**Background**
We supply an aftermarket car alarm. Each owner needs a remote: a small radio transmitter with four buttons, carried with the car keys and worked with one thumb. Cases wear out before the electronics do, so we also sell spare cases.

**Goals**
- Send four commands: arm, disarm, silence the siren, and an auxiliary output. Each is marked with a symbol, closes with a felt click at 1 to 4 N, and works without setting off its neighbour.
- Show a blue light while sending, to match the alarm's lamp in the car.
- Reach the car from 25 m in the open.
- Run two years at ten one-second uses a day, on a battery sold in ordinary shops.
- Let the owner change the battery, or move the electronics to a new case, with simple hand tools. Bare hands must not reach the battery.

**Constraints**
- At most 45 x 35 x 12 mm and 15 g with the battery.
- The existing receiver fixes the carrier: 433.8 MHz within 0.1 MHz, keyed on and off. The band allows 10 mW.
- Hang on a 25 mm split ring of 1.8 mm wire and bear a 40 N pull, also when the ring sits crooked.
- Take a 20 N thumb push anywhere on the front, and drops from 1.2 m onto concrete, without lasting harm.
- Keep out pocket dust and splashes. Immersion is not required.
- Work from -10 to +50 °C.
- 100,000 a year. This is a cheap product, and cost matters greatly.
- The maker moulds small plastic and rubber goods and assembles electronics. Its moulds only open and shut: they have no slides or lifters.

The designer's answer:

## What the brief really asks

The 12 mm thickness limit drives the layout, because battery, board and keys all compete for it. Three load cases follow:

- **Ring:** a crooked ring pulls on one half of a split case. I size each half alone for 50 N, above the 40 N asked.
- **Thumb:** 20 N may land on a key or on the frame between keys.
- **Drop:** the battery must stay in its contacts. I plan for 1.5 m.

## Which battery fits

| Battery | Result |
|---|---|
| AAA | 10.5 mm thick; two 1.2 mm walls make 12.9 mm. Only 1.5 V |
| 12 V alarm battery, 23A | 10.3 mm thick; 12.7 mm with walls |
| CR2016 coin cell | 1.6 mm thinner than a CR2032, which the limit doesn't require, with under half the charge |
| **CR2032 coin cell** | 3 V, 220 mAh, 20 x 3.2 mm, 3 g; sold in ordinary shops |

Sending should draw up to 20 mA, so ten seconds a day uses 10 x 365 x 20 / 3600 = 20 mAh a year. Over two years that leaves 180 mAh for sleep, or 10 µA; the sleep current is still to be measured.

## Ten millimetres, front to back

Beside the keys, the cell makes the case too long: 6.5 mm for the ring end, 20 mm for the cell and two 9 mm rows of keys come to 44.5 mm before any end wall. So the cell goes behind the board and the keys in front.

| Layer | mm |
|---|---|
| Rear floor, relieved under the cell | 1.0 |
| Air | 0.3 |
| Cell retainer and its headroom | 0.5 |
| Cell | 3.2 |
| Board | 0.8 |
| Switch | 1.5 |
| Post under the key | 1.0 |
| Rubber web | 0.5 |
| Front face | 1.2 |
| **Total** | **10.0** |

The seam lies at the board's underside, 5 mm up, so both shells are shallow and draw straight from their moulds. The outline is a shield 40 mm long and 30.2 mm wide, narrowing toward the ring. Four shallow scallops on each side give grip.

## Four keys from two pads

Conductive rubber pills on the board would be cheaper, but they give no crisp click. I use four bought tact switches with 1.6 N domes and 0.25 mm of travel, 10 mm apart across and 13 mm along.

Four separate windows would need an upright bar between left and right keys, taking width from both. Instead there are two rubber pads, each covering two switches. A rib under the middle of each pad stands on the board as a pivot, so one half goes down without the other. A groove above it shows the thumb where the halves meet. Pads, web and seal are one keymat.

## The strip between the pads

The V-shaped strip between the windows is only about 1.8 mm wide and spans 19 mm. With the rib behind it, it is 1.7 mm deep. Under 20 N with built-in ends, the moment is 20 x 19 / 8 = 48 N·mm and the modulus 1.8 x 1.7² / 6 = 0.87 mm³. That gives 55 MPa, and ABS yields at about 40.

So a 1.4 mm post under the V's point stops 0.1 mm above the board and takes the push: 20 / 1.54 = 13 MPa. If the board gives way, the cell meets four rests 0.15 mm behind it.

A push 3 mm from one end of the V barely lands the post, though: 20 x 3 x 16² / 19² = 43 N·mm, or 49 MPa. The rib must be deeper.

## Closing without undercuts

| Closure | Result |
|---|---|
| Snap catches | Blind catches need lifters; open ones let in splashes. They may also yield to bare hands |
| Welding or glue | No battery change, no spare case |
| One central screw | No room: between ring slot wall and retainer there is about 1 mm, and a boss needs 2.8 mm; the lamp takes the top end |
| **Four corner screws** | Room beside the ring slot and the lamp; straight-pull holes, and a tool is needed |

The screws are 1.4 x 5 mm thread-forming, driven from the back, and reach 3.5 mm into the front bosses. A 0.8 mm lip on the front shell runs unbroken round the inside and fits a rebate in the rear shell with 0.1 mm of play.

The keymat's rim stands 0.35 mm too tall for its 3.0 mm gap. Squeezed between front shell and board, it seals the chips and switches and holds the board down on the rear shell's ribs.

## The ring bar

The 6.6 x 2.7 mm slot has a 3.9 mm straight part, which takes the two turns of the ring side by side (3.6 mm). The ring's curve over the bar uses about 0.6 mm, so 1.8 mm wire needs 2.4 of the 2.7 mm.

The bar is solid, with a section of about 3 x 2.3 mm in each shell. Taken as simply supported, 50 x 6.6 / 4 = 83 N·mm over 2.65 mm³ gives 31 MPa. Its ends are really built in, which lowers this.

## Holding the cell

A sprung retainer soldered to the board's back presses the cell on a gilt pad. It lies lengthwise, because its feet reach 13.0 mm from the cell's centre and the board reaches only 12.1 mm to each side. Ribs in the rear shell surround the cell with 0.4 mm of clearance, so a drop cannot shake it out.

A cell put in upside down turns its negative cap to the retainer's fingers. Bare legs would touch its can at the same time, and the shorted cell could heat up, leak or burst. So polyimide film, 0.06 mm thick, covers the inner faces of the legs and the stop, bends included, and these stand 0.3 mm off the cell to make room for it. The bare bridge stays clear of the can's rim by its headroom and the height of the cap, 0.2 + 0.2 = 0.4 mm. A low-threshold P-channel MOSFET between the retainer and the chips blocks the reversed voltage.

## Radio and lamp

A quarter-wave wire at 433.8 MHz is 173 mm long, so the aerial is a loop printed round the board's top end, clear of the cell. The transmitter multiplies a 13.556 MHz crystal by 32. A blue lamp shines through a hole in the keymat and a lens at the top. Aerial, chips, lamp, gilt pad, MOSFET and the retainer's film aren't in the model yet.

## Materials and processes at 100,000 a year

| Piece | Material | Process | What it asks of the shape |
|---|---|---|---|
| Front shell | ABS | Injection moulding, two plates | 2° of draft outside; windows open toward the face; gate at the ring bar, so no weld line crosses it |
| Rear shell | ABS | Injection moulding, two plates | Drafted ribs with rounded roots; gate at the ring bar too |
| Keymat | Silicone, 50 Shore A | Compression moulding | Symbols stand raised in the mould; flash kept off the sealing edge |
| Lens | Polycarbonate | Injection moulding, polished cavity | Gate on the hidden flange |
| Board | FR4, 0.8 mm | Etched and reflowed in panels | Chips on one side only |
| Cell retainer | Phosphor bronze, 0.3 mm, nickel plated; polyimide film on legs and stop | Progressive stamping | Bend radius of three thicknesses; film laid on the plated strip before bending |

Cell, switches, screws and chips are bought.

## Assembly

1. Reflow chips, lamp and switches, then solder on the retainer.
2. Program and test the board, and slide in the cell.
3. Lay the front shell face down. Add lens, keymat and board.
4. Fit the rear shell and drive four screws.
5. Try all keys, the lamp and the frequency.

## Check against the brief

| Target | Verdict |
|---|---|
| 45 x 35 x 12 mm | Met: 40 x 30.2 x 10 mm |
| 15 g | Met: about 10 g |
| Four marked commands | Met: four symbols, four switches |
| One key at a time | To be tested with wide thumbs; the switches of a pad are 10 mm apart, with a pivot between them |
| Click at 1 to 4 N | To be tested; estimate 2.2 to 2.9 N with the web |
| Blue light | To be tested on a worn cell |
| 25 m, 433.8 MHz keyed on and off, 10 mW | To be tested |
| Two years | To be tested; sending takes about 40 of 220 mAh |
| Battery and case change, tool needed | Met: four screws |
| No current from a reversed cell | To be tested before release with a cell each way up, on new film and after 20 cell changes |
| Ring fit | Met: 2.4 of 2.7 mm |
| 40 N on the ring | Met: 31 MPa at 50 N on one half; ABS yields at about 40 |
| 20 N on the front | Missed near the V's ends: 49 MPa, over ABS's 40. Deepen the rib, then test, above all beside the V's post |
| 1.2 m drop | To be tested |
| Dust and splashes | To be tested |
| -10 to +50 °C | To be tested, with a margin, from -20 to +60 °C; cold weakens the cell |
| Moulds without slides or lifters | Met: every wall, window, hole and rib draws front to back |
| Low cost at 100,000 a year | Not costed; prices and cycle times must be worked out before release |

Weak spots, open until changed or agreed with the buyer:

- The cell's side has a lipped seam but no gasket. The rim's pressure may bow that seam open by about 0.07 mm between screws, and more as the ABS creeps. If dust or splashes pass, it needs a gasket.
- The board must come out for a cell change, because the lip blocks the cell's way sideways.
- A cell put in upside down leaves the remote dead, with nothing to tell the owner why; the retainer needs a plus sign.
- The blue lamp dims before the cell is spent; a voltage booster would cure it.
- The pads lie only 0.1 mm below the face, so keys in a pocket can press one; they should sit lower.
- The V yields near its ends below 20 N, and may yield beside its post at little more, until its rib is deepened.
- The solid ring bar and the bosses may show slight sink marks.

design.py (build123d, millimetres) builds the pieces and their assembly, and ends with product, the parts list, where each made piece names the folder of its shop programs. Its other words: bodies: what moves as one, the first standing still; joins: how the copies of a body hold; joints: a tree, each at 0 in the pose drawn; flexible: thin and springy; followers: pushed along until they touch; order: each copy with the way it comes from, and how far; show: about six seconds of the product at work; stands: false if it is held, hung or bolted down; limbs: a latch, tab or flap that bends as part of its piece; yearly: how many are made in a year; spec: the ratings, loads, sizes and flows of such a product.

FILE: design.py
"""Four-button car alarm remote. Pieces are built lying on their backs: x across, y up from the ring end, z toward the keys."""
from math import atan, cos, degrees, radians, tan

from build123d import *


# Case
LENGTH = 40
THICK = 10
HALF_FOOT, SIDE_ANGLE = 12.15, 4.8  # half width where the sides would reach y = 0, and their spread
TOP_R, BOTTOM_R, CORNER_R = 38, 29, 2.6
BLEND = 2.3
NOSE_Y, NOSE_ANGLE, NOSE_BLEND = 6.6, 18, 1
SLOT_Y, SLOT_L, SLOT_W, SLOT_CHAMFER = 3.8, 6.6, 2.7, 0.3
SCALLOP_Y, SCALLOP_PITCH, SCALLOPS, SCALLOP_R, SCALLOP_DEPTH = 21.2, 4.7, 4, 3, 0.2
WALL, SIDE_WALL, TOWER_WALL, SEAM = 1.2, 1.6, 1.3, 5  # the sides are thicker, to take the lip
DRAFT, CORE_DRAFT, PLAY = 2, 1, 0.1
ROOF = THICK - WALL

# Windows: right-hand corners and points on the centre line
UPPER_TIP, UPPER_LOW, UPPER_HIGH = (0, 21.7), (9.5, 24.4), (10.4, 34.8)
NOTCH_TOP, NOTCH_BEND, NOTCH_LOW = (5.1, 35.9), (3, 33.5), (0, 33.1)
LOWER_TIP, LOWER_LOW, LOWER_HIGH, LOWER_VEE = (0, 8.4), (8.4, 12), (9.2, 22.2), (0, 19.8)
WINDOW_R, WINDOW_CHAMFER = 0.5, 0.15
LAMP_Y, LAMP_L, LAMP_W = 36, 5, 2
SPINE_W, SPINE_H, SPINE_END = 1.7, 0.5, (10.2, 23.5)  # rib behind the V between the windows
PROP_Y, PROP_D = 20.6, 1.4  # post under the point of the V

# Lip, screws and board supports; _IN sizes are measured in from the outline
LIP_IN, LIP_H, LIP_GAP, LIP_LEAD, REBATE_LEAD, ROOT_R = 1.05, 0.8, 0.1, 0.3, 0.15, 0.3
SCREWS, SCREW_D, SCREW_L, HEAD_D, HEAD_H, HEAD_Z = [(10, 4.5), (12.6, 35.2)], 1.4, 5, 2.7, 1.15, 2.7
BOSS_D, PILOT_D, PILOT_LEAD, CLEAR_D, TIP_ROOM, WELL_D, WELL_WALL = 2.8, 1.15, 0.2, 1.6, 0.6, 2.9, 1
RIB_R, RIB, RIB_GAP, RIB_LEAD, GUSSET_L = 10.4, 1, 8, 0.4, 2
STANDOFF_D, STANDOFFS, RESTS, REST_GAP = 1.5, [(7.5, 8), (7, 35.7)], (17, 6), 0.15
RELIEF_D, RELIEF_SIZE, RELIEF_DEPTH = 19.8, (6, 22.6), 0.2  # floor under the retainer
BOSS_Z = SEAM - LIP_H

# Board, switches and cell
BOARD_Z, BOARD_T, BOARD_FOOT, BOARD_PLAY, BOARD_R = SEAM, 0.8, 6.6, 0.15, 1.2
KEY_X, UPPER_KEY_Y, LOWER_KEY_Y = 5, 28, 15
SWITCH_W, SWITCH_BODY_H, SWITCH_H, STEM_D, STROKE = 5.2, 0.8, 1.5, 2, 0.25
SWITCH_LEG_PITCH, SWITCH_LEGS = 3.7, (6.4, 0.5, 0.2)
CELL_D, CELL_H, CELL_MINUS_D, CELL_STEP, CELL_EDGE = 20, 3.2, 16, 0.2, 0.3  # IEC 60086 CR2032
CELL_Y, CELL_PLAY = 20.5, 0.3  # the play leaves room for 0.06 of insulating film on the retainer's legs and stop
BOARD_TOP = BOARD_Z + BOARD_T
KEYS = {"lock": (-KEY_X, UPPER_KEY_Y), "unlock": (KEY_X, UPPER_KEY_Y), "auxiliary": (-KEY_X, LOWER_KEY_Y), "mute": (KEY_X, LOWER_KEY_Y)}

# Keymat and lens
PAD_TOP, PAD_PLAY, PAD_EDGE = 9.9, 0.2, 0.15
GROOVE_YS, GROOVE_L, GROOVE_W, GROOVE_DEPTH = (27.3, 14.4), 7.3, 1.1, 0.5
SYMBOL_DEPTH, STROKE_W = 0.5, 0.5
LOCK_X, LOCK_Y, LOCK_W, LOCK_H, LOCK_R, SHACKLE_R, KEYHOLE_H = 5.1, 27.2, 4.5, 4.1, 0.9, 1.5, 1.4
SHUT_SHACKLE_Y, OPEN_SHACKLE_AT, OPEN_SHACKLE_ARC = 29.8, (5.4, 30.2), (-50, 220)
BOLT = [(-3.5, 19.4), (-5.3, 15.6), (-4.5, 15.6), (-5.8, 11.9), (-1.7, 17.2), (-2.4, 17.2), (-1.4, 19.4)]
BOLT_ISLAND = [(-3.2, 18.9), (-4.5, 16.1), (-3.8, 16.1), (-4.2, 14.8), (-2.7, 16.7), (-3.2, 16.7), (-2.2, 18.9)]
SPEAKER_Y, HORN, HORN_ISLAND = 15.4, ((2.5, 1), (4.8, 2.8)), ((3, 0.8), (4.3, 1.8))  # x and half height of each end
MAGNET_X, MAGNET_SIZE, MAGNET_ISLAND = 1.8, (0.8, 2.3), (0.3, 1.6)
CROSS_X, CROSS_L, CROSS_W = 6.9, 2.9, 0.7
WEB, RIM, BEAD_H, BEAD_TAPER, SQUEEZE = 0.5, 1.2, 1.2, 20, 0.35
MAT_SIDE_IN, MAT_END_IN, MAT_FOOT, MAT_R, MAT_EDGE = 2.4, 1.8, 6.7, 1.5, 0.4
POST_D, PIVOT_L, PIVOT_W = 2.4, 5, 1.2
FLANGE, FLANGE_T, GATE_ROOM, LIGHT_HOLE, COLLAR = 0.4, 0.8, 0.6, (3.6, 1.8), 0.7
LENS_EDGE = 0.4
WEB_Z = ROOF - WEB

# Cell retainer: x along the bridge, the cell enters from -y
STRIP, BEND_R, HEADROOM = 0.3, 0.9, 0.2
BRIDGE_W, BRIDGE_FLAT, LEG_W, LEG_NECK, FOOT_L = 14.4, 12, 5, 8.8, 1.5
STOP_W, STOP_H, BLANK_R = 3, 2.7, 0.3
FINGER_X, FINGER_W, FINGER_ROOT, FINGER_L, FINGER_GAP, FINGER_PRELOAD = 3, 3.5, -4, 7, 0.5, 0.8
LEG_X = CELL_D / 2 + CELL_PLAY
RETAINER_H = STRIP + HEADROOM + CELL_H
FOOT_MIDDLE = LEG_X + STRIP + BEND_R + FOOT_L / 2
FINGER_ANGLE = degrees(atan(HEADROOM / FINGER_L))
FINGER_FREE = degrees(atan(FINGER_PRELOAD / FINGER_L))  # bent so much further than they sit: 1.5 N each, with the give of the bridge

ON_BASE = (Align.CENTER, Align.CENTER, Align.MIN)


def half_width(y, inset=0):
    return HALF_FOOT + y * tan(radians(SIDE_ANGLE)) - inset / cos(radians(SIDE_ANGLE))


def mirrored(points):
    """A symmetric outline from its right half."""
    return points + [(-x, y) for x, y in reversed(points) if x]


def shield(inset=0, end=None, foot=-1, corner=None, notch=0):
    """The case's outline, set in at the sides and the ends, cut off square at foot, and notched round the upper screws."""
    end = inset if end is None else end
    with BuildSketch() as sketch:
        Polygon(*mirrored([(half_width(y, inset), y) for y in (foot, LENGTH + 1)]), align=None)
        for centre, radius in ((LENGTH - TOP_R, TOP_R), (BOTTOM_R, BOTTOM_R)):
            with Locations((0, centre)):
                Circle(radius - end, mode=Mode.INTERSECT)
        if notch:
            with Locations(*mirrored(SCREWS[1:])):
                Circle(notch, mode=Mode.SUBTRACT)
        fillet(sketch.vertices(), corner or CORNER_R - inset)
    return sketch.sketch


def oblong(y, length, width, grow=0):
    with BuildSketch() as sketch:
        with Locations((0, y)):
            SlotOverall(length + 2 * grow, width + 2 * grow)
    return sketch.sketch


def drafted(sketch, z0, z1, draft_angle=0):
    """A prism that has the sketch's size at z0 and narrows toward z1."""
    with BuildPart() as prism:
        with BuildSketch(Plane.XY.offset(z0)):
            add(sketch)
        extrude(amount=z1 - z0)
        if draft_angle:
            walls = [f for f in prism.faces() if abs(f.normal_at().Z) < 0.5]
            draft(walls, Plane.XY.offset(z0), draft_angle if z1 > z0 else -draft_angle)
    return prism.part


def nose_plane(face_z, depth=0):
    """The slope at the ring end of the front (face_z = THICK) or the back (face_z = 0)."""
    way = 1 if face_z else -1
    return Plane((0, NOSE_Y, face_z), (1, 0, 0), Vector(0, 0, way).rotate(Axis.X, way * NOSE_ANGLE)).offset(-depth)


def shell_form(face_z, depth=0):
    """A shell's skin from the seam to its face, or the same form so much deeper under the face."""
    inset = depth * SIDE_WALL / WALL
    with BuildPart() as form:
        add(drafted(shield(inset), SEAM, abs(face_z - depth), DRAFT))
        fillet(form.edges().group_by(Axis.Z)[-1 if face_z else 0], BLEND - inset)
        split(bisect_by=nose_plane(face_z, depth), keep=Keep.BOTTOM)
    return form.part


def ring_tower(grow=TOWER_WALL):
    """The wall round the key ring slot, run into the bar below it."""
    with BuildSketch() as sketch:
        Rectangle(SLOT_L + 2 * grow, 2 * (SLOT_Y + SLOT_W / 2 + grow))
        fillet(sketch.vertices(), SLOT_W / 2 + grow)
    return sketch.sketch


def windows():
    with BuildSketch() as sketch:
        with BuildLine():
            Polyline(UPPER_TIP, UPPER_LOW, UPPER_HIGH)
            RadiusArc(UPPER_HIGH, NOTCH_TOP, -TOP_R)
            bowl = ThreePointArc(NOTCH_BEND, NOTCH_LOW, (-NOTCH_BEND[0], NOTCH_BEND[1]), mode=Mode.PRIVATE)
            TangentArc(NOTCH_BEND, NOTCH_TOP, tangent=-(bowl % 0))
            mirror(about=Plane.YZ)
            add(bowl)
        make_face()
        Polygon(*mirrored([LOWER_TIP, LOWER_LOW, LOWER_HIGH, LOWER_VEE]), align=None)
        fillet([v for v in sketch.vertices() if abs(abs(v.X) - NOTCH_BEND[0]) > 0.1], WINDOW_R)
    return sketch.sketch


def scallops(z):
    """Grip cuts in both sides, drafted from the seam to z."""
    ys = [SCALLOP_Y + (i - (SCALLOPS - 1) / 2) * SCALLOP_PITCH for i in range(SCALLOPS)]
    with BuildSketch() as sketch:
        Circle(SCALLOP_R)
    cutter = drafted(sketch.sketch, SEAM, z, -DRAFT)
    return [Pos(at) * Rot(0, 0, 90) * cutter for at in mirrored([(half_width(y, SCALLOP_DEPTH - SCALLOP_R), y) for y in ys])]


def at_screws(diameter, z0, z1, draft_angle):
    """A boss or a hole at each screw."""
    with BuildSketch() as sketch:
        Circle(diameter / 2)
    return [Pos(at) * drafted(sketch.sketch, z0, z1, draft_angle) for at in mirrored(SCREWS)]


def bare_shell(face_z, boss_d):
    """What both shells share: the hollow form, a boss in each corner, the walled key ring slot and the grip scallops."""
    with BuildPart() as room:
        add(shell_form(face_z, WALL))
        add([drafted(ring_tower(), SEAM, face_z, -CORE_DRAFT), *at_screws(boss_d, SEAM, face_z, -CORE_DRAFT / 2)], mode=Mode.SUBTRACT)
        fillet([edge for edge in room.edges(Select.NEW) if abs(edge.center().Z - SEAM) > 0.01], ROOT_R)
    with BuildPart() as shell:
        add(shell_form(face_z))
        fillet(shell.faces().filter_by(nose_plane(face_z))[0].edges(), NOSE_BLEND)
        add(drafted(oblong(SLOT_Y, SLOT_L, SLOT_W), SEAM, face_z, -CORE_DRAFT / 2), mode=Mode.SUBTRACT)
        chamfer(shell.faces().filter_by(nose_plane(face_z))[0].inner_wires()[0].edges(), SLOT_CHAMFER)
        add(room.part, mode=Mode.SUBTRACT)
        add(scallops(face_z), mode=Mode.SUBTRACT)
    return shell.part


def lip_outline(inset):
    """Round the whole inside, with the key ring slot left outside."""
    with BuildSketch() as sketch:
        add(shield(inset))
        add(ring_tower(inset - SIDE_WALL + TOWER_WALL), mode=Mode.SUBTRACT)
        fillet(sketch.vertices().group_by(Axis.Y)[0], SIDE_WALL + ROOT_R - inset)
    return sketch.sketch


def spine(grow=0):
    """The band along the middle of the V between the key windows."""
    (x, y), middle, half = SPINE_END, (UPPER_TIP[1] + LOWER_VEE[1]) / 2, SPINE_W / 2 + grow
    with BuildSketch() as sketch:
        Polygon(*mirrored([(0, middle - half), (x + grow, y - half), (x + grow, y + half), (0, middle + half)]), align=None)
    return sketch.sketch


def make_front_shell():
    with BuildPart() as shell:
        add(bare_shell(THICK, BOSS_D))
        # Unbroken lip with a lead-in
        rim = shell.faces().sort_by(Axis.Z)[0]
        with BuildSketch(Plane.XY.offset(SEAM)):
            add(lip_outline(LIP_IN))
            add(-rim.moved(Pos(0, 0, -SEAM)), mode=Mode.INTERSECT)
        extrude(amount=-LIP_H)
        chamfer(shell.faces().sort_by(Axis.Z)[0].outer_wire().edges(), LIP_LEAD)
        # Pilot holes of 0.8 d for the screws
        add(at_screws(PILOT_D, BOSS_Z, HEAD_Z + SCREW_L + TIP_ROOM, CORE_DRAFT / 2), mode=Mode.SUBTRACT)
        chamfer([wire.edge() for wire in shell.faces().sort_by(Axis.Z)[0].inner_wires() if len(wire.edges()) == 1], PILOT_LEAD)
        # Key and lamp windows
        for window in (*windows().faces(), oblong(LAMP_Y, LAMP_L, LAMP_W)):
            add(drafted(window, ROOF, THICK, -CORE_DRAFT), mode=Mode.SUBTRACT)
        face = shell.faces().sort_by(Axis.Z)[-1]
        chamfer([edge for wire in face.inner_wires() for edge in wire.edges()], WINDOW_CHAMFER)
        # The V is ribbed, and its post lands on the board when it is pushed
        add(drafted(spine(), ROOF, ROOF - SPINE_H, DRAFT))
        with BuildSketch(Plane.XY.offset(BOARD_TOP + PLAY)):
            with Locations((0, PROP_Y)):
                Circle(PROP_D / 2)
        extrude(amount=ROOF - BOARD_TOP - PLAY, taper=-CORE_DRAFT / 2)
    return shell.part


def make_rear_shell():
    # Tray for the board and cell
    with BuildSketch() as supports:
        # Four gusseted ribs round the cell and four standoffs carry the board
        with Locations((0, CELL_Y)):
            Circle(RIB_R + RIB)
            Circle(RIB_R, mode=Mode.SUBTRACT)
            for angle in (0, 90):
                Rectangle(RIB_GAP, LENGTH, rotation=angle, mode=Mode.SUBTRACT)
            with PolarLocations(RIB_R + RIB / 2, 4, 45):
                Rectangle(GUSSET_L + RIB / 2, RIB, align=(Align.MIN, Align.CENTER))
        fillet(supports.vertices(), ROOT_R + PLAY)
        with Locations(*mirrored(STANDOFFS)):
            Circle(STANDOFF_D / 2)
    with BuildPart() as shell:
        add(bare_shell(0, WELL_D + 2 * WELL_WALL))
        # Rebate for the front shell's lip, with a lead-in
        with BuildSketch(Plane.XY.offset(SEAM)):
            add(lip_outline(LIP_IN - PLAY))
        extrude(amount=-LIP_H - LIP_GAP, mode=Mode.SUBTRACT)
        chamfer(shell.faces().sort_by(Axis.Z)[-1].inner_wires().sort_by(SortBy.LENGTH)[-1].edges(), REBATE_LEAD)
        # At each screw a seat for the front shell's boss, a well for the head and a clearance hole
        add(at_screws(BOSS_D, BOSS_Z - LIP_GAP, BOSS_Z, CORE_DRAFT))
        add(at_screws(WELL_D, HEAD_Z, 0, -CORE_DRAFT / 2) + at_screws(CLEAR_D, BOSS_Z, HEAD_Z, -CORE_DRAFT), mode=Mode.SUBTRACT)
        for support in supports.faces():
            add(drafted(support, BOARD_Z, WALL / 2, -CORE_DRAFT / 2))
        floor = shell.faces().filter_by(Plane.XY).filter_by_position(Axis.Z, WALL - PLAY, WALL + PLAY)
        fillet([edge for face in floor for wire in face.inner_wires() for edge in wire.edges()], ROOT_R)
        # The ribs lead the cell in; the floor is relieved, so that the retainer hangs clear
        with Locations((0, CELL_Y, BOARD_Z - 2 * RIB_LEAD)):
            Cone(RIB_R - PLAY, RIB_R + RIB_LEAD, 2 * RIB_LEAD, align=ON_BASE, mode=Mode.SUBTRACT)
        with BuildSketch(Plane.XY.offset(WALL)):
            with Locations((0, CELL_Y)):
                Circle(RELIEF_D / 2)
                Rectangle(*RELIEF_SIZE)
                Rectangle(2 * (LEG_X + STRIP), STOP_W + 2 * RIB_LEAD)
        extrude(amount=-RELIEF_DEPTH, mode=Mode.SUBTRACT)
        # Four rests just under the cell back the board against a hard push
        with Locations((0, CELL_Y, WALL - RELIEF_DEPTH)), GridLocations(*RESTS, 2, 2):
            Cylinder(STANDOFF_D / 2, BOARD_Z - CELL_H - REST_GAP - WALL + RELIEF_DEPTH, align=ON_BASE)
    return shell.part


def symbols():
    with BuildSketch() as sketch:
        # Shackles, shut and open
        with BuildLine() as shut:
            arc = CenterArc((-LOCK_X, SHUT_SHACKLE_Y), SHACKLE_R - STROKE_W / 2, 0, 180)
            for end in (arc @ 0, arc @ 1):
                Line(end, (end.X, LOCK_Y + LOCK_H / 2 - STROKE_W / 2))
        trace(line_width=STROKE_W)
        with BuildLine():
            CenterArc(OPEN_SHACKLE_AT, SHACKLE_R - STROKE_W / 2, *OPEN_SHACKLE_ARC)
        trace(line_width=STROKE_W)
        # Padlock bodies
        with BuildSketch(mode=Mode.PRIVATE) as lock:
            Rectangle(LOCK_W, LOCK_H)
            fillet(lock.vertices().group_by(Axis.Y)[0], LOCK_R)
            offset(amount=-STROKE_W, mode=Mode.SUBTRACT)
            Rectangle(STROKE_W, KEYHOLE_H)
        with Locations((-LOCK_X, LOCK_Y), (LOCK_X, LOCK_Y)):
            add(lock.sketch)
        # Lightning bolt
        Polygon(*BOLT, align=None)
        Polygon(*BOLT_ISLAND, align=None, mode=Mode.SUBTRACT)
        # Loudspeaker and cross
        for ((x0, h0), (x1, h1)), mode in ((HORN, Mode.ADD), (HORN_ISLAND, Mode.SUBTRACT)):
            Polygon((x0, SPEAKER_Y - h0), (x1, SPEAKER_Y - h1), (x1, SPEAKER_Y + h1), (x0, SPEAKER_Y + h0), align=None, mode=mode)
        with Locations((MAGNET_X, SPEAKER_Y)):
            Rectangle(*MAGNET_SIZE)
            Rectangle(*MAGNET_ISLAND, mode=Mode.SUBTRACT)
        with Locations((CROSS_X, SPEAKER_Y)):
            for angle in (45, -45):
                Rectangle(CROSS_L, CROSS_W, rotation=angle)
    return sketch.sketch


def mat_outline(inset=0):
    return shield(MAT_SIDE_IN + inset, MAT_END_IN + inset, MAT_FOOT + inset, MAT_R - inset, BOSS_D / 2 + PAD_PLAY + inset)


def lens_pocket(grow):
    return oblong(LAMP_Y, LAMP_L + 2 * GATE_ROOM, LAMP_W, FLANGE + grow)


def make_keymat():
    with BuildPart() as mat:
        bead_z = BOARD_TOP - SQUEEZE + BEAD_H
        add(drafted(mat_outline(), bead_z, ROOF))
        fillet(mat.edges().group_by(Axis.Z)[-1], MAT_EDGE)
        add(drafted(mat_outline(), bead_z, BOARD_TOP - SQUEEZE, BEAD_TAPER))
        add([drafted(mat_outline(RIM), bead_z, WEB_Z), drafted(mat_outline(RIM), bead_z, BOARD_TOP - SQUEEZE, -BEAD_TAPER)], mode=Mode.SUBTRACT)
        # Channel for the rib behind the V, with a hole that grips its post
        add(drafted(spine(PAD_PLAY + WEB) & mat_outline(RIM / 2), WEB_Z, WEB_Z - SPINE_H))
        add(drafted(spine(PAD_PLAY), ROOF, ROOF - SPINE_H), mode=Mode.SUBTRACT)
        with Locations((0, PROP_Y, ROOF)):
            Hole((PROP_D - PLAY) / 2)
        # Pads
        with BuildSketch(Plane.XY.offset(ROOF)):
            add(windows())
            offset(amount=-PAD_PLAY)
        extrude(amount=PAD_TOP - ROOF)
        fillet(mat.edges().group_by(Axis.Z)[-1], PAD_EDGE)
        with BuildSketch(Plane.XY.offset(PAD_TOP)):
            with Locations(*[(0, y) for y in GROOVE_YS]):
                SlotOverall(GROOVE_L, GROOVE_W, rotation=90)
        extrude(amount=-GROOVE_DEPTH, mode=Mode.SUBTRACT)
        with BuildSketch(Plane.XY.offset(PAD_TOP)):
            add(symbols())
        extrude(amount=-SYMBOL_DEPTH, mode=Mode.SUBTRACT)
        # A post over each switch and a pivot rib under each groove
        with BuildSketch(Plane.XY.offset(WEB_Z)):
            with Locations(*KEYS.values()):
                Circle(POST_D / 2)
        extrude(amount=BOARD_TOP + SWITCH_H - WEB_Z)
        with BuildSketch(Plane.XY.offset(WEB_Z)):
            with Locations((0, UPPER_KEY_Y), (0, LOWER_KEY_Y)):
                SlotOverall(PIVOT_L, PIVOT_W, rotation=90)
        extrude(amount=BOARD_TOP - WEB_Z)
        # Seat for the lens; a collar round the light hole is squeezed by 14% between its flange and the board
        add(drafted(lens_pocket(WEB + PLAY), WEB_Z, ROOF - FLANGE_T - WEB))
        add(drafted(oblong(LAMP_Y, *LIGHT_HOLE, COLLAR), WEB_Z, BOARD_TOP - SQUEEZE))
        add(drafted(lens_pocket(PLAY / 2), ROOF, ROOF - FLANGE_T), mode=Mode.SUBTRACT)
        add(drafted(oblong(LAMP_Y, *LIGHT_HOLE), ROOF, BOARD_TOP - SQUEEZE), mode=Mode.SUBTRACT)
    return mat.part


def make_lens():
    with BuildPart() as lens:
        add(drafted(oblong(0, LAMP_L, LAMP_W, -PLAY), 0, WALL, DRAFT))
        fillet(lens.edges().group_by(Axis.Z)[-1], LENS_EDGE)
        add(drafted(oblong(0, LAMP_L, LAMP_W, FLANGE), 0, -FLANGE_T, DRAFT))  # flange
    return lens.part


def board_outline():
    return shield(SIDE_WALL + BOARD_PLAY, foot=BOARD_FOOT, corner=BOARD_R, notch=BOSS_D / 2 + BOARD_PLAY)


def make_board():
    # The bare board
    return drafted(board_outline(), 0, BOARD_T)

def finger_slots():
    """The gaps that set the two spring fingers free."""
    with BuildSketch() as sketch:
        with Locations((FINGER_X, FINGER_ROOT - FINGER_GAP), (-FINGER_X, FINGER_ROOT - FINGER_GAP)):
            Rectangle(FINGER_W + 2 * FINGER_GAP, FINGER_L + 2 * FINGER_GAP, align=(Align.CENTER, Align.MIN))
            Rectangle(FINGER_W, FINGER_L + FINGER_GAP, align=(Align.CENTER, Align.MIN), mode=Mode.SUBTRACT)
    return sketch.sketch


def bridge_points(leg_end, stop_end):
    """Right half of the retainer's outline in the flat."""
    return [(BRIDGE_FLAT / 2, -BRIDGE_W / 2), (LEG_NECK, -LEG_W / 2), (leg_end, -LEG_W / 2), (leg_end, LEG_W / 2), (LEG_NECK, LEG_W / 2),
            (BRIDGE_FLAT / 2, BRIDGE_W / 2), (STOP_W / 2, BRIDGE_W / 2), (STOP_W / 2, stop_end)]

def bent_strip(plane, start, moves, width):
    """Strip that leaves the bridge at start along the plane's x: each move is a bend (up is positive) and the straight after it."""
    with BuildPart() as strip:
        with BuildSketch(plane):
            with BuildLine():
                at, way = Vector(start, STRIP / 2), Vector(1, 0)
                for angle, straight in moves:
                    bend = JernArc(at, way, BEND_R + STRIP / 2, angle)
                    way = bend % 1
                    at = Line(bend @ 1, bend @ 1 + way * straight) @ 1
            trace(line_width=STRIP)
        extrude(amount=width / 2, both=True)
    return strip.part


LEG_MOVES = [(90, RETAINER_H - 2 * (BEND_R + STRIP)), (-90, FOOT_L)]
STOP_MOVES = [(90, STOP_H - BEND_R - STRIP)]
FINGER_MOVES = [(FINGER_ANGLE, FINGER_L - radians(FINGER_ANGLE) * (BEND_R + STRIP / 2))]


def make_retainer():
    # Positive contact for a CR2032 cell; its fingers are drawn as they sit on the cell
    with BuildPart() as clip:
        with BuildSketch() as bridge:
            Polygon(*mirrored(bridge_points(LEG_X - BEND_R, LEG_X - BEND_R)), align=None)
            fillet([v for v in bridge.vertices() if max(abs(v.X), v.Y) < LEG_X - BEND_R - 0.01], BLANK_R)
            add(finger_slots(), mode=Mode.SUBTRACT)
            with Locations((FINGER_X, FINGER_ROOT), (-FINGER_X, FINGER_ROOT)):
                Rectangle(FINGER_W, FINGER_L, align=(Align.CENTER, Align.MIN), mode=Mode.SUBTRACT)
        extrude(amount=STRIP)
        with PolarLocations(0, 2):
            add(bent_strip(Plane.XZ, LEG_X - BEND_R, LEG_MOVES, LEG_W))
        add(bent_strip(Plane.YZ, LEG_X - BEND_R, STOP_MOVES, STOP_W))
        for x in (FINGER_X, -FINGER_X):
            add(bent_strip(Plane.YZ.offset(x), FINGER_ROOT, FINGER_MOVES, FINGER_W))
    return clip.part


def make_cell():
    # CR2032, negative face up
    with BuildPart() as cell:
        Cylinder(CELL_D / 2, CELL_H - CELL_STEP, align=ON_BASE)
        fillet(cell.edges().filter_by(GeomType.CIRCLE), CELL_EDGE)
        Cylinder(CELL_MINUS_D / 2, CELL_H, align=ON_BASE)
    return cell.part


def make_switch():
    # Body and legs of a surface-mount tact switch
    with BuildPart() as body:
        Box(SWITCH_W, SWITCH_W, SWITCH_BODY_H, align=ON_BASE)
        with GridLocations(0, SWITCH_LEG_PITCH, 1, 2):
            Box(*SWITCH_LEGS, align=ON_BASE)
        with Locations((0, 0, SWITCH_BODY_H)):
            Hole((STEM_D + PLAY) / 2, 2 * STROKE)
    return body.part


def make_stem():
    with BuildPart() as stem:
        with Locations((0, 0, SWITCH_BODY_H - STROKE)):
            Cylinder(STEM_D / 2, SWITCH_H - SWITCH_BODY_H + STROKE, align=ON_BASE)
    return stem.part


def make_screw():
    # Pan-head thread-forming screw with a cross recess
    with BuildPart() as screw:
        Cylinder(HEAD_D / 2, HEAD_H, align=ON_BASE)
        fillet(screw.edges().sort_by(Axis.Z)[-1], HEAD_H / 2)
        with BuildSketch(Plane.XY.offset(HEAD_H)):
            for angle in (0, 90):
                Rectangle(SCREW_D, SCREW_D / 4, rotation=angle)
        extrude(amount=-HEAD_H / 2, mode=Mode.SUBTRACT)
        Cylinder(SCREW_D / 2, SCREW_L, align=(Align.CENTER, Align.CENTER, Align.MAX))
        chamfer(screw.edges().sort_by(Axis.Z)[0], SCREW_D / 4)
    return screw.part


UPRIGHT = Rot(90, 0, 0)

if __name__ == "__main__":
    switch, stem, screw = make_switch(), make_stem(), make_screw()
    switch_places = [UPRIGHT * Pos(x, y, BOARD_TOP) for x, y in KEYS.values()]
    assembly = Compound(children=[
        UPRIGHT * make_front_shell(),  # Front shell-1
        UPRIGHT * make_rear_shell(),  # Rear shell-1
        UPRIGHT * make_keymat(),  # Keymat-1
        UPRIGHT * Pos(0, LAMP_Y, ROOF) * make_lens(),  # Lens-1
        UPRIGHT * Pos(0, 0, BOARD_Z) * make_board(),  # Circuit board-1
        UPRIGHT * Pos(0, CELL_Y, BOARD_Z - RETAINER_H) * Rot(0, 0, 90) * make_retainer(),  # Cell retainer-1
        UPRIGHT * Pos(0, CELL_Y, BOARD_Z - CELL_H) * make_cell(),  # Coin cell-1
        *[place * switch for place in switch_places],  # Tact switch
        *[place * stem for place in switch_places],  # Switch stem
        *[UPRIGHT * Pos(x, y, HEAD_Z) * Rot(180, 0, 0) * screw for x, y in mirrored(SCREWS)],  # Case screw
    ])


def upright(x, y, z):
    return [x, -z, y]


def key_limb(name, x, y):
    """One half of a pad, which bends down about its pivot rib."""
    side = 1 if x > 0 else -1
    bridge = LOWER_HIGH[1] - 2 * PLAY
    y0, y1, reach = (bridge, NOTCH_TOP[1] - PAD_PLAY, UPPER_HIGH[0]) if y == UPPER_KEY_Y else (LOWER_TIP[1], bridge, LOWER_HIGH[0])
    x0, x1 = sorted((side * (PIVOT_W / 2 + 2 * PLAY), side * (reach - PAD_PLAY)))
    return {"name": name, "of": "Keymat-1", "box": [[x0, y0, BOARD_TOP + SWITCH_H - PLAY], [x1, y1, THICK]],
            "at": upright(0, y, ROOF), "axis": upright(0, side, 0), "range": [0, KEY_ANGLE]}


KEY_ANGLE = degrees(atan(STROKE / (KEY_X + STEM_D / 2)))
SWITCH = "tact switch SMD 5.2 x 5.2 x 1.5, 1.6 N, 0.25 mm travel, 12 V 50 mA"
NUMBERED = list(enumerate(KEYS, 1))
BACK = [0, 1, 0]

product = {
    "name": "Four-button car alarm remote (key fob)",
    "yearly": 100000,
    "pieces": {
        "Front shell": {"folder": "front_shell", "material": "ABS", "finish": "#1c1c1e plastic"},
        "Rear shell": {"folder": "rear_shell", "material": "ABS", "finish": "#1c1c1e plastic"},
        "Keymat": {"folder": "keymat", "material": "silicone", "finish": "#2b2b2d rubber"},
        "Lens": {"folder": "lens", "material": "PC", "finish": "#39426e clear"},
        "Circuit board": {"folder": "board", "material": "FR4", "finish": "blue"},
        "Cell retainer": {"folder": "retainer", "material": "phosphor bronze", "finish": "nickel", "flexible": True},
        "Coin cell": {"bought": "CR2032 lithium coin cell 3 V 220 mAh", "finish": "stainless steel", "grams": 3},
        "Tact switch": {"bought": SWITCH, "finish": "stainless steel", "grams": 0.08},
        "Switch stem": {"bought": SWITCH, "finish": "brass", "grams": 0.02},
        "Case screw": {"bought": f"TAPPING {SCREW_D}x{SCREW_L}", "finish": "nickel"},
    },
    "bodies": {"case": ["Front shell-1"], **{f"{key} stem": [f"Switch stem-{n}"] for n, key in NUMBERED}},
    "joins": [["Cell retainer-1", "Circuit board-1", "solder"],
              *[[f"Tact switch-{n}", "Circuit board-1", "solder"] for n, key in NUMBERED]],
    "limbs": [key_limb(key, x, y) for key, (x, y) in KEYS.items()],
    "joints": [{"name": f"{key} switch", "type": "slide", "on": "case", "moves": f"{key} stem", "at": upright(x, y, BOARD_TOP + SWITCH_H),
                "axis": BACK, "range": [0, STROKE]} for key, (x, y) in KEYS.items()],
    # Each stem is held against its post by the dome inside the bought switch
    "followers": [{"joint": f"{key} switch", "between": [f"Switch stem-{n}", key], "toward": -1} for n, key in NUMBERED],
    "order": [
        {"group": "electronics", "steps": [
            {"put": ["Circuit board-1"]},
            *[{"put": [f"Tact switch-{n}", f"Switch stem-{n}"], "from": [0, -1, 0], "travel": 8} for n, key in NUMBERED],
            {"put": ["Cell retainer-1"], "from": BACK, "travel": 8},
            {"put": ["Coin cell-1"], "from": [1, 0, 0], "travel": 25}]},
        {"put": ["Front shell-1"]},
        {"put": ["Lens-1"], "from": BACK, "travel": 12},
        {"put": ["Keymat-1"], "from": BACK, "travel": 12},
        {"put": ["@electronics"], "from": BACK, "travel": 12},
        {"put": ["Rear shell-1"], "from": BACK, "travel": 12},
        {"put": [f"Case screw-{n + 1}" for n in range(2 * len(SCREWS))], "from": BACK, "travel": 12}],
    "show": [step for key in KEYS for step in ({"move": {key: KEY_ANGLE}, "seconds": 0.4}, {"light": True, "seconds": 0.6},
                                              {"move": {key: 0}, "light": False, "seconds": 0.5})],
    "stands": False,
    "spec": {"size": [30, THICK, LENGTH], "grams": 10, "volts": 3, "celsius": [-20, 60], "drop_mm": 1500,
             "work": [{"drive": key, "by": "finger", "out": f"{key} switch", "travel": STROKE, "newtons": 1.6} for key in KEYS],
             # A cocked key ring pulls on either half of its bar
             "loads": [{"on": shell, "newtons": 50, "way": [0, 0, -1], "at": upright(0, SLOT_Y - SLOT_W / 2, z)}
                       for shell, z in (("Rear shell-1", SEAM - WALL), ("Front shell-1", SEAM + WALL))]},
}
